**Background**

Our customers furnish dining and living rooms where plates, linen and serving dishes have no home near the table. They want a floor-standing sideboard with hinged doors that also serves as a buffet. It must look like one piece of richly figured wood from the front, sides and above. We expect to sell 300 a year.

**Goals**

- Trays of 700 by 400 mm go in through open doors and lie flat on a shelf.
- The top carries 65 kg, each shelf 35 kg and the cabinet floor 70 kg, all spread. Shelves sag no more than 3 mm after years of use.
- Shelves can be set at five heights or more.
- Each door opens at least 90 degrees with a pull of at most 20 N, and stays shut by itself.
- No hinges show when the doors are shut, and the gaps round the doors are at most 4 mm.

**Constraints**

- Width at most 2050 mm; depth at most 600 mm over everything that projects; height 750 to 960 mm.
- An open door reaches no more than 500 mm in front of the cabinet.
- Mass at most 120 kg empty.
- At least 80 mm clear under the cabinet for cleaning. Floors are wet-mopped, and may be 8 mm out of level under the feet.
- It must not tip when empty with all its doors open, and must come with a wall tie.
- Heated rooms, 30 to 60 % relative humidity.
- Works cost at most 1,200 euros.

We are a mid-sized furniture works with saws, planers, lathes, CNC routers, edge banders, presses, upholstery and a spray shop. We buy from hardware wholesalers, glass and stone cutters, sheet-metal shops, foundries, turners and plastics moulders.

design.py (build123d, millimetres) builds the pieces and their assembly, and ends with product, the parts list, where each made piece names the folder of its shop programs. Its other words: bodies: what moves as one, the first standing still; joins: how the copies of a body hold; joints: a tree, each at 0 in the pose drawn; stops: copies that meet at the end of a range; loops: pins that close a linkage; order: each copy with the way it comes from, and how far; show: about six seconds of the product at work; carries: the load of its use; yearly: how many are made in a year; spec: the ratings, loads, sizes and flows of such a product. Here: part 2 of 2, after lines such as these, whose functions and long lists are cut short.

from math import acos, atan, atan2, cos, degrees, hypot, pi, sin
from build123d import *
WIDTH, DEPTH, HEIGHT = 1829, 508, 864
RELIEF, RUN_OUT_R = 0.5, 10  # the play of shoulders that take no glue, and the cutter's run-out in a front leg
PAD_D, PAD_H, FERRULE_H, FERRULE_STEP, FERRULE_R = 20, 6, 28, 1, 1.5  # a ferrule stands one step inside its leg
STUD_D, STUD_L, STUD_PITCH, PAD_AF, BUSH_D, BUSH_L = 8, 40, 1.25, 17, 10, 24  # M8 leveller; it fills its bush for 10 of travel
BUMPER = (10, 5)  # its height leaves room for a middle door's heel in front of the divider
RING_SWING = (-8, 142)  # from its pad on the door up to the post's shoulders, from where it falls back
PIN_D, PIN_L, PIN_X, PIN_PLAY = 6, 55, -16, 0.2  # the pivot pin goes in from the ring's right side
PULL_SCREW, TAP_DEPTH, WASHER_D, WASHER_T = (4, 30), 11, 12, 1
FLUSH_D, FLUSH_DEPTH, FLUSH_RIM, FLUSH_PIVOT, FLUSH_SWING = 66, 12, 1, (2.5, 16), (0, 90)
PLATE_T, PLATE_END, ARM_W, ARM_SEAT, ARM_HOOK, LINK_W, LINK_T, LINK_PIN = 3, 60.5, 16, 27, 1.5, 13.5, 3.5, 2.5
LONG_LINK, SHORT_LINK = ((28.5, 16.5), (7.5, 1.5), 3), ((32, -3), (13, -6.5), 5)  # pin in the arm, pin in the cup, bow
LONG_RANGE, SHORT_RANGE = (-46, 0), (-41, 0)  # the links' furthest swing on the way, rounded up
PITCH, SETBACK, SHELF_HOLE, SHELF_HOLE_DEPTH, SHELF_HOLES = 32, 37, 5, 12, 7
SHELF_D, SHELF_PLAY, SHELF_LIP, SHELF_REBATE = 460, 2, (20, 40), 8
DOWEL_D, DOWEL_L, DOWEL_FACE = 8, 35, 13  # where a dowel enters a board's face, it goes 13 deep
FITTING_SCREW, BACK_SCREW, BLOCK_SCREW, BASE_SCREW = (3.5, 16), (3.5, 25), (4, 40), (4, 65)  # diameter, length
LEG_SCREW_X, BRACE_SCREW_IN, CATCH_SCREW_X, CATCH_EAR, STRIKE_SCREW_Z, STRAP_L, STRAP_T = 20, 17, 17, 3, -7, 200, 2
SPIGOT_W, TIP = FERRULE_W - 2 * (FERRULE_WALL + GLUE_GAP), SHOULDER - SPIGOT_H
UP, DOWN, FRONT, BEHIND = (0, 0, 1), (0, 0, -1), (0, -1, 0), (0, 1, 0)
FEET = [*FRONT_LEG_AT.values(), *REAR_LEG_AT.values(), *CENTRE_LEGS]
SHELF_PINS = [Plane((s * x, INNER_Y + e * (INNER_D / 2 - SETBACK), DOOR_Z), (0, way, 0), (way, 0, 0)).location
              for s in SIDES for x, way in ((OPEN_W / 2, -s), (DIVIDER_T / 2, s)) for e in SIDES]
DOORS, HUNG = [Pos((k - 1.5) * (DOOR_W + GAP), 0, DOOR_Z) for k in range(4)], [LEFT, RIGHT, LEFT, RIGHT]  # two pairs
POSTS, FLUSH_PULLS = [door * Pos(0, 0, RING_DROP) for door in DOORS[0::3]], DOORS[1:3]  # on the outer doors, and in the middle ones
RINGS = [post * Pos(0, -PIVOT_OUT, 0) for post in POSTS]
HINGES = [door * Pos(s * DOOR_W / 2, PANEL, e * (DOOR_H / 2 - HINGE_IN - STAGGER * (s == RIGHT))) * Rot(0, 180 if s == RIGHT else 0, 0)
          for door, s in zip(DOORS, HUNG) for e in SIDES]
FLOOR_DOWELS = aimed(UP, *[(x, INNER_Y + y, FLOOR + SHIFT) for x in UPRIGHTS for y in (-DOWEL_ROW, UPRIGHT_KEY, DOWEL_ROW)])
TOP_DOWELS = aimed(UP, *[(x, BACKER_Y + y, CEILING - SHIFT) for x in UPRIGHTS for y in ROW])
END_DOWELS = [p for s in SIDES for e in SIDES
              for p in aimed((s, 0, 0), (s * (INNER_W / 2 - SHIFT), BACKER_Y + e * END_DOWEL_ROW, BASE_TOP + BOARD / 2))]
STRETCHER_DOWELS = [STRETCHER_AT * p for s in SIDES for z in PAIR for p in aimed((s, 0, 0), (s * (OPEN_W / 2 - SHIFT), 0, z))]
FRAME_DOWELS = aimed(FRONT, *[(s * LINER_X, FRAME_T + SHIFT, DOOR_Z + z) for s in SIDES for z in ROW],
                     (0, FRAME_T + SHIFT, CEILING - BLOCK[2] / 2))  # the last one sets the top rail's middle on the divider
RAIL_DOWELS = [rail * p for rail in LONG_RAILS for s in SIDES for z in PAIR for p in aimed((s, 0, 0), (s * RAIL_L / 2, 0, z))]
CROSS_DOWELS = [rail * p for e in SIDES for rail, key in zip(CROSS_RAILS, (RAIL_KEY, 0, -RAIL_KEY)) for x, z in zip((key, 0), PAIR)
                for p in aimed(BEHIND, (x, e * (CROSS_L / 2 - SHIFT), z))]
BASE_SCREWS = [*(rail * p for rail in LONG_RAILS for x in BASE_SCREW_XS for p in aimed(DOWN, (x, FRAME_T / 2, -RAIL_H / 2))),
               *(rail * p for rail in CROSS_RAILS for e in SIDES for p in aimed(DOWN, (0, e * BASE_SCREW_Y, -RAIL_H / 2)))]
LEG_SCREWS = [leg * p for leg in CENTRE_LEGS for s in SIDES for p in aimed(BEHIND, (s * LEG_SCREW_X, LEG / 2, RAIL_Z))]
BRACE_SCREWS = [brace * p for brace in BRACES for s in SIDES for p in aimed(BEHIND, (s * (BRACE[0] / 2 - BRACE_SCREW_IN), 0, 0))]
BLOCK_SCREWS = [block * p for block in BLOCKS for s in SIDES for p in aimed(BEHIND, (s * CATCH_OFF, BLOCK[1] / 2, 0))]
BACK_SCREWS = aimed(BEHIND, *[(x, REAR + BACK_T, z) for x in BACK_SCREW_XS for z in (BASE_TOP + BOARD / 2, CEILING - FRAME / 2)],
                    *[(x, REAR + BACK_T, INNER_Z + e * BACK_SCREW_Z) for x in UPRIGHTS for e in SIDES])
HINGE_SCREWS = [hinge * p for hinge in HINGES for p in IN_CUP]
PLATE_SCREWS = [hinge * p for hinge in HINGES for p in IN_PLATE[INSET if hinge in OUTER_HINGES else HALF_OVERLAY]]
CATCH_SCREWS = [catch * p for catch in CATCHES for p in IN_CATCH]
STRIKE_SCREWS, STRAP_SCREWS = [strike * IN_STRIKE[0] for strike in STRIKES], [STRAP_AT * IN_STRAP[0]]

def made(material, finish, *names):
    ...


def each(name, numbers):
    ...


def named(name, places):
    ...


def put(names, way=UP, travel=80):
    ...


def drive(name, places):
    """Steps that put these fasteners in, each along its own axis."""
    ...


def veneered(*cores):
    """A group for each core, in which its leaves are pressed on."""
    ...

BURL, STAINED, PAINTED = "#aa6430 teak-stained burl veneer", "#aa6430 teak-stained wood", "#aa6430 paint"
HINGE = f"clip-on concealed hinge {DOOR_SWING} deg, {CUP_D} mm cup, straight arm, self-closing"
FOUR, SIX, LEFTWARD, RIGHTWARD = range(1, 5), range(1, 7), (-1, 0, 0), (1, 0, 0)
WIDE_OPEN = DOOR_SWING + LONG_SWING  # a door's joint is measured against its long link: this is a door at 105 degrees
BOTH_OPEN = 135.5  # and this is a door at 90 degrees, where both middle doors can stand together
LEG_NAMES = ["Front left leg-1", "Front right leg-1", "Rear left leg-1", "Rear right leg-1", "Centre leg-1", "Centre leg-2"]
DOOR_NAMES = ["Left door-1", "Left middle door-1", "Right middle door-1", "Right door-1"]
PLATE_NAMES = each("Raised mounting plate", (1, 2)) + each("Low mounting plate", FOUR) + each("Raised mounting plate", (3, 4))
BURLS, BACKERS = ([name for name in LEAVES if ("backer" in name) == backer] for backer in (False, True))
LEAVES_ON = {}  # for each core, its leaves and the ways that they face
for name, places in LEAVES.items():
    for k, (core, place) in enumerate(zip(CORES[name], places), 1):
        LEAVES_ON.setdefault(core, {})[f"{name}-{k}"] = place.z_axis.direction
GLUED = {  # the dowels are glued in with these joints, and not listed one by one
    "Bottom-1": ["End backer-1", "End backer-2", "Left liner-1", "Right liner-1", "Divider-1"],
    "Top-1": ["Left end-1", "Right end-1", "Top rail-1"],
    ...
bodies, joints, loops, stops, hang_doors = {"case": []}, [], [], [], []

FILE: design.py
for k, door, side, hinge in zip(FOUR, DOOR_NAMES, HUNG, HINGES[::2]):
    cups, longs, shorts, arms = (each("Hinge " + part, (2 * k - 1, 2 * k)) for part in ("cup", "long link", "short link", "arm"))
    pins = [{"at": (hinge * Pos(pin)).position, "axis": (0, 0, side)} for pin in LONG_LINK[:2] + SHORT_LINK[:2]]
    screws = HINGE_SCREWS[4 * k - 4:4 * k] + [STRIKE_SCREWS[k - 1]]
    n = (k + 1) // 2  # the outer doors have pulls 1 and 2 of their kind, and so have the middle doors
    if k in (2, 3):
        pull, ring, pivot, swing = [f"Flush cup-{n}"], [f"Flush ring-{n}"], FLUSH_PULLS[n - 1] * Pos(0, *FLUSH_PIVOT), FLUSH_SWING
        ring_stops, pull_steps = [pull + ring, pull + ring], [put(pull + ring, FRONT)]
    else:
        pull, ring = [f"Post-{n}", f"Washer-{n}", f"Pull screw-{n}"], [f"Ring-{n}", f"Pivot pin-{n}", f"Ring pad-{n}"]
        pivot, swing, ring_stops = RINGS[n - 1], RING_SWING, [[f"Ring pad-{n}", f"Door veneer-{n}"], [f"Ring-{n}", f"Post-{n}"]]
        hang_doors += [{"group": f"pull {k}", "steps": [put(f"Ring-{n}"), put(f"Post-{n}", BEHIND), put(f"Pivot pin-{n}", RIGHTWARD),
                                                        put(f"Ring pad-{n}", BEHIND)]}]
        pull_steps = [put(f"@pull {k}", FRONT), put(f"Washer-{n}", BEHIND), put(f"Pull screw-{n}", BEHIND)]
    bodies |= {f"door {k}": [door, *LEAVES_ON[door], *cups, *pull, f"Strike-{k}", f"Bumper-{k}",
                             *named("Fitting screw", screws)],
               f"long links {k}": longs, f"short links {k}": shorts, f"ring {k}": ring}
    joints += [{"name": f"long link {k}", "type": "hinge", "on": "case", "moves": f"long links {k}", **pins[0], "range": LONG_RANGE},
               {"name": f"short link {k}", "type": "hinge", "on": "case", "moves": f"short links {k}", **pins[2], "range": SHORT_RANGE},
               # The catch and the hinges' springs hold a door shut, and only the hinges' friction holds it open. As in any back-to-back
               # pair, a middle door has its whole range while the other is shut; opened together, their free edges meet just past 90 degrees
               {"name": f"door {k}", "type": "hinge", "on": f"long links {k}", "moves": f"door {k}", **pins[1],
                "range": [0, WIDE_OPEN], "holds_by": [f"Magnetic catch-{k}", f"Strike-{k}"]},
               {"name": f"ring {k}", "type": "hinge", "on": f"door {k}", "moves": f"ring {k}", "at": pivot.position,
                "axis": LEFTWARD, "range": swing, "holds_by": "hand"}]
    loops += [{"between": [f"door {k}", f"short links {k}"], **pins[3]}]
    stops += [{"joint": f"door {k}", "at": 0, "between": [f"Bumper-{k}", "Bottom-1"]},
              {"joint": f"door {k}", "at": WIDE_OPEN, "between": [longs[0], shorts[0]]},
              {"joint": f"ring {k}", "at": swing[0], "between": ring_stops[0]},
              {"joint": f"ring {k}", "at": swing[1], "between": ring_stops[1]}]
    hang_doors += [
        {"group": f"door {k}", "steps": [put(f"@veneered {door}"), *pull_steps,
                                         put(cups + longs + shorts + arms + [f"Strike-{k}", f"Bumper-{k}"], BEHIND),
                                         *drive("Fitting screw", screws)]},
        # It is hung standing open, its arms set over the plates and pressed home
        {"put": [f"@door {k}"], "path": [[-side * (ARM_HOOK + RELIEF), 0, 0], [0, -120, 0]]}]
for k, foot in zip(SIX, FEET):
    bodies[f"foot {k}"] = [f"Leveller-{k}"]
    # The range is the whole thread. In use the pad stays on the floor and lifts the case, by 10 at most
    joints += [{"name": f"leveller {k}", "type": "screw", "on": "case", "moves": f"foot {k}", "at": foot.position, "axis": DOWN, "pitch": STUD_PITCH,
                "range": [0, 360 * (PAD_H + STUD_L - TIP + 1) / STUD_PITCH], "comes_out": True}]
    stops += [{"joint": f"leveller {k}", "at": 0, "between": [f"Leveller-{k}", f"Ferrule-{k}"]}]

product = {
    "name": "Four-door burl veneer sideboard",
    "yearly": 300,
    "pieces": {
        **made("maple", BURL, *BURLS), **made("maple", STAINED, *BACKERS),
        **made("MDF", STAINED, "Top", "Left end", "Right end"), **made("MDF", "MDF", "Left door", "Left middle door", "Right middle door", "Right door"),
        **made("MDF", PAINTED, "Bottom", "Left liner", "Right liner", "Divider", "Shelf"),
        **made("plywood", PAINTED, "Back"),
        **made("beech", STAINED, "Top rail", "Left stile", "Right stile", "Long rail", "Front left leg", "Front right leg", "Rear left leg",
               "Rear right leg", "Centre leg"),
        **made("beech", PAINTED, "Shelf lip", "Stretcher", "Catch block"),
        **made("beech", "beech", "Spacer", "End rail", "Centre rail", "Brace"),
        **made("brass CC754S", "brass", "Ring", "Post", "Ferrule"),
        **{"Hinge " + part: {"bought": HINGE, "material": "steel", "finish": "nickel"} for part in ("cup", "long link", "short link", "arm")},
        # The stock plates differ by 15 and are drawn 14 apart; the hinge's side screw takes up the rest
        "Raised mounting plate": {"bought": "clip-on hinge mounting plate, 18 mm, for inset doors", "material": "zinc", "finish": "nickel"},
        "Low mounting plate": {"bought": "clip-on hinge mounting plate, 3 mm", "material": "zinc", "finish": "nickel"},
        "Magnetic catch": {"bought": "magnetic cabinet catch 45 mm, 5 N", "finish": "brown plastic", "grams": 12},
        "Strike": {"bought": "strike plate 22 x 28 for a magnetic catch", "material": "steel", "finish": "nickel"},
        "Anti-tip strap": {"bought": f"furniture anti-tip strap {STRAP_L} mm", "material": "PA6", "finish": "black plastic"},
        "Shelf pin": {"bought": f"spoon shelf support {SHELF_HOLE} mm, with collar", "material": "steel", "finish": "nickel"},
        "Leveller": {"bought": f"levelling foot M{STUD_D}x{STUD_L}, plastic pad {PAD_D} with hexagon {PAD_AF}", "material": "steel", "finish": "black plastic",
                     "threads": [{"male": True, "d": STUD_D, "pitch": STUD_PITCH, "from": [0, 0, PAD_H], "to": [0, 0, PAD_H + STUD_L]}]},
        "Threaded bush": {"bought": f"flanged, barbed knock-in insert M{STUD_D}x{BUSH_L + 1}", "material": "steel", "finish": "zinc steel",
                          "threads": [{"male": False, "d": STUD_D, "pitch": STUD_PITCH, "from": [0, 0, -1], "to": [0, 0, BUSH_L]}]},
        "Dowel": {"bought": f"fluted beech dowel {DOWEL_D}x{DOWEL_L}", "material": "beech", "finish": "beech"},
        "Pivot pin": {"bought": f"brass grooved pin {PIN_D}x{PIN_L}, half-length taper grooves (ISO 8745)", "material": "brass C360", "finish": "brass"},

        "Bumper": {"bought": "FOOT %gx%g" % BUMPER}, "Ring pad": {"bought": "FOOT 8x2"},
        "Pull screw": {"bought": "ISO7045 M%gx%g" % PULL_SCREW},
        **{"Flush " + part: {"bought": f"round flush ring pull, brass, cup {FLUSH_D} x {FLUSH_DEPTH} mm", "material": "brass C360", "finish": "brass"}
           for part in ("cup", "ring")},
        "Washer": {"bought": f"large washer for M{PULL_SCREW[0]} (ISO 7093)", "material": "steel", "finish": "zinc steel"},
        "Base screw": {"bought": "WOOD %gx%g" % BASE_SCREW}, "Block screw": {"bought": "WOOD %gx%g" % BLOCK_SCREW},
        "Back screw": {"bought": "WOOD %gx%g" % BACK_SCREW}, "Fitting screw": {"bought": "WOOD %gx%g" % FITTING_SCREW}},
    "bodies": bodies, "joints": joints, "loops": loops, "stops": stops,
    "joins": [*([a, b, "glue"] for a, others in (*GLUED.items(), *LEAVES_ON.items()) for b in others),
              *([f"Threaded bush-{k}", leg, "press"] for k, leg in zip(SIX, LEG_NAMES)),
              *([f"Pivot pin-{k}", f"Ring-{k}", "press"] for k in (1, 2)),
              *([f"Hinge arm-{k}", plate, "clamp"] for k, plate in enumerate(PLATE_NAMES, 1)),  # a spring clip with a release lever
              # Shelf pins are pushed in by hand, trapped by the shelf's end, and moved to set its height
              *([pin, wall, "press"] for k, wall in zip(FOUR, ["Left liner-1", "Divider-1", "Right liner-1", "Divider-1"])
                for pin in each("Shelf pin", (2 * k - 1, 2 * k))),
              *([f"Shelf-{k}", pin, "rests"] for k in (1, 2) for pin in each("Shelf pin", range(4 * k - 3, 4 * k + 1)))],

    "order": [
        *veneered(*LEAVES_ON),
        {"group": "rear base", "steps": [
            put("Long rail-2"), *drive("Dowel", RAIL_DOWELS[4:]), put("@veneered Rear left leg-1", LEFTWARD),
            put("@veneered Rear right leg-1", RIGHTWARD), put("@veneered Centre leg-2", DOWN), *drive("Block screw", LEG_SCREWS[2:])]},
        {"group": "base", "steps": [
            put("@veneered Long rail-1"), *drive("Dowel", RAIL_DOWELS[:4]), put("@veneered Front left leg-1", LEFTWARD),
            put("@veneered Front right leg-1", RIGHTWARD), put("@veneered Centre leg-1", DOWN), *drive("Block screw", LEG_SCREWS[:2]),
            *drive("Dowel", CROSS_DOWELS[:6]), put(["End rail-1", "End rail-2", "Centre rail-1"], BEHIND), *drive("Dowel", CROSS_DOWELS[6:]),
            put("@rear base", BEHIND), put(each("Brace", FOUR)), *drive("Block screw", BRACE_SCREWS)]},
        {"group": "liners", "steps": [
            put("Stretcher-1"), *drive("Dowel", STRETCHER_DOWELS), put("Left liner-1", LEFTWARD), put("Right liner-1", RIGHTWARD),
            put(each("Spacer", (1, 2)), LEFTWARD), put(each("Spacer", (3, 4)), RIGHTWARD)]},
        {"group": "top rail", "steps": [put("@veneered Top rail-1"), put(each("Catch block", (1, 2)), BEHIND), *drive("Block screw", BLOCK_SCREWS)]},
        put("Bottom-1"), put("@base", DOWN), *drive("Base screw", BASE_SCREWS), *drive("Dowel", FLOOR_DOWELS + END_DOWELS),
        put("Divider-1"), put("@liners"), put("@veneered Left end-1", LEFTWARD), put("@veneered Right end-1", RIGHTWARD),
        *drive("Dowel", TOP_DOWELS), put("@veneered Top-1"), *drive("Dowel", FRAME_DOWELS),
        put(["@veneered Left stile-1", "@veneered Right stile-1"], FRONT), put("@top rail", FRONT),
        put("Back-1", BEHIND), *drive("Back screw", BACK_SCREWS), put("Anti-tip strap-1", BEHIND), *drive("Back screw", STRAP_SCREWS),
        put(each("Threaded bush", SIX), DOWN), put(each("Ferrule", SIX), DOWN), put(each("Leveller", SIX), DOWN),
        put(PLATE_NAMES + each("Magnetic catch", FOUR), FRONT, 120),
        *drive("Fitting screw", PLATE_SCREWS + CATCH_SCREWS), *drive("Shelf pin", SHELF_PINS),
        *({"group": f"shelf {k}", "steps": [put(f"Shelf-{k}"), put(each("Shelf lip", (2 * k - 1, 2 * k)), DOWN)]} for k in (1, 2)),
        {"put": ["@shelf 1", "@shelf 2"], "path": [[0, 0, SHELF_LIP[1]], [0, -DEPTH, 0]]}, *hang_doors],
    "show": [{"move": {"ring 1": 60, "ring 2": 60}, "seconds": 0.6},
             {"move": {"door 1": WIDE_OPEN, "door 2": WIDE_OPEN}, "seconds": 1.4},
             {"move": {"ring 1": 0, "ring 2": 0, "door 2": BOTH_OPEN, "ring 3": 60, "ring 4": 60}, "seconds": 0.8},
             {"move": {"door 3": BOTH_OPEN, "door 4": WIDE_OPEN, "ring 3": 0, "ring 4": 0}, "seconds": 1.6},
             {"move": {f"door {k}": 0 for k in FOUR}, "seconds": 1.8}],
    "carries": [{"on": ["Top-1"], "newtons": 750}, {"on": ["Shelf-1"], "newtons": 390}, {"on": ["Shelf-2"], "newtons": 390},
                {"on": ["Bottom-1"], "newtons": 780}],
    "spec": {"size": [WIDTH, DEPTH, HEIGHT], "grams": 107500},
}
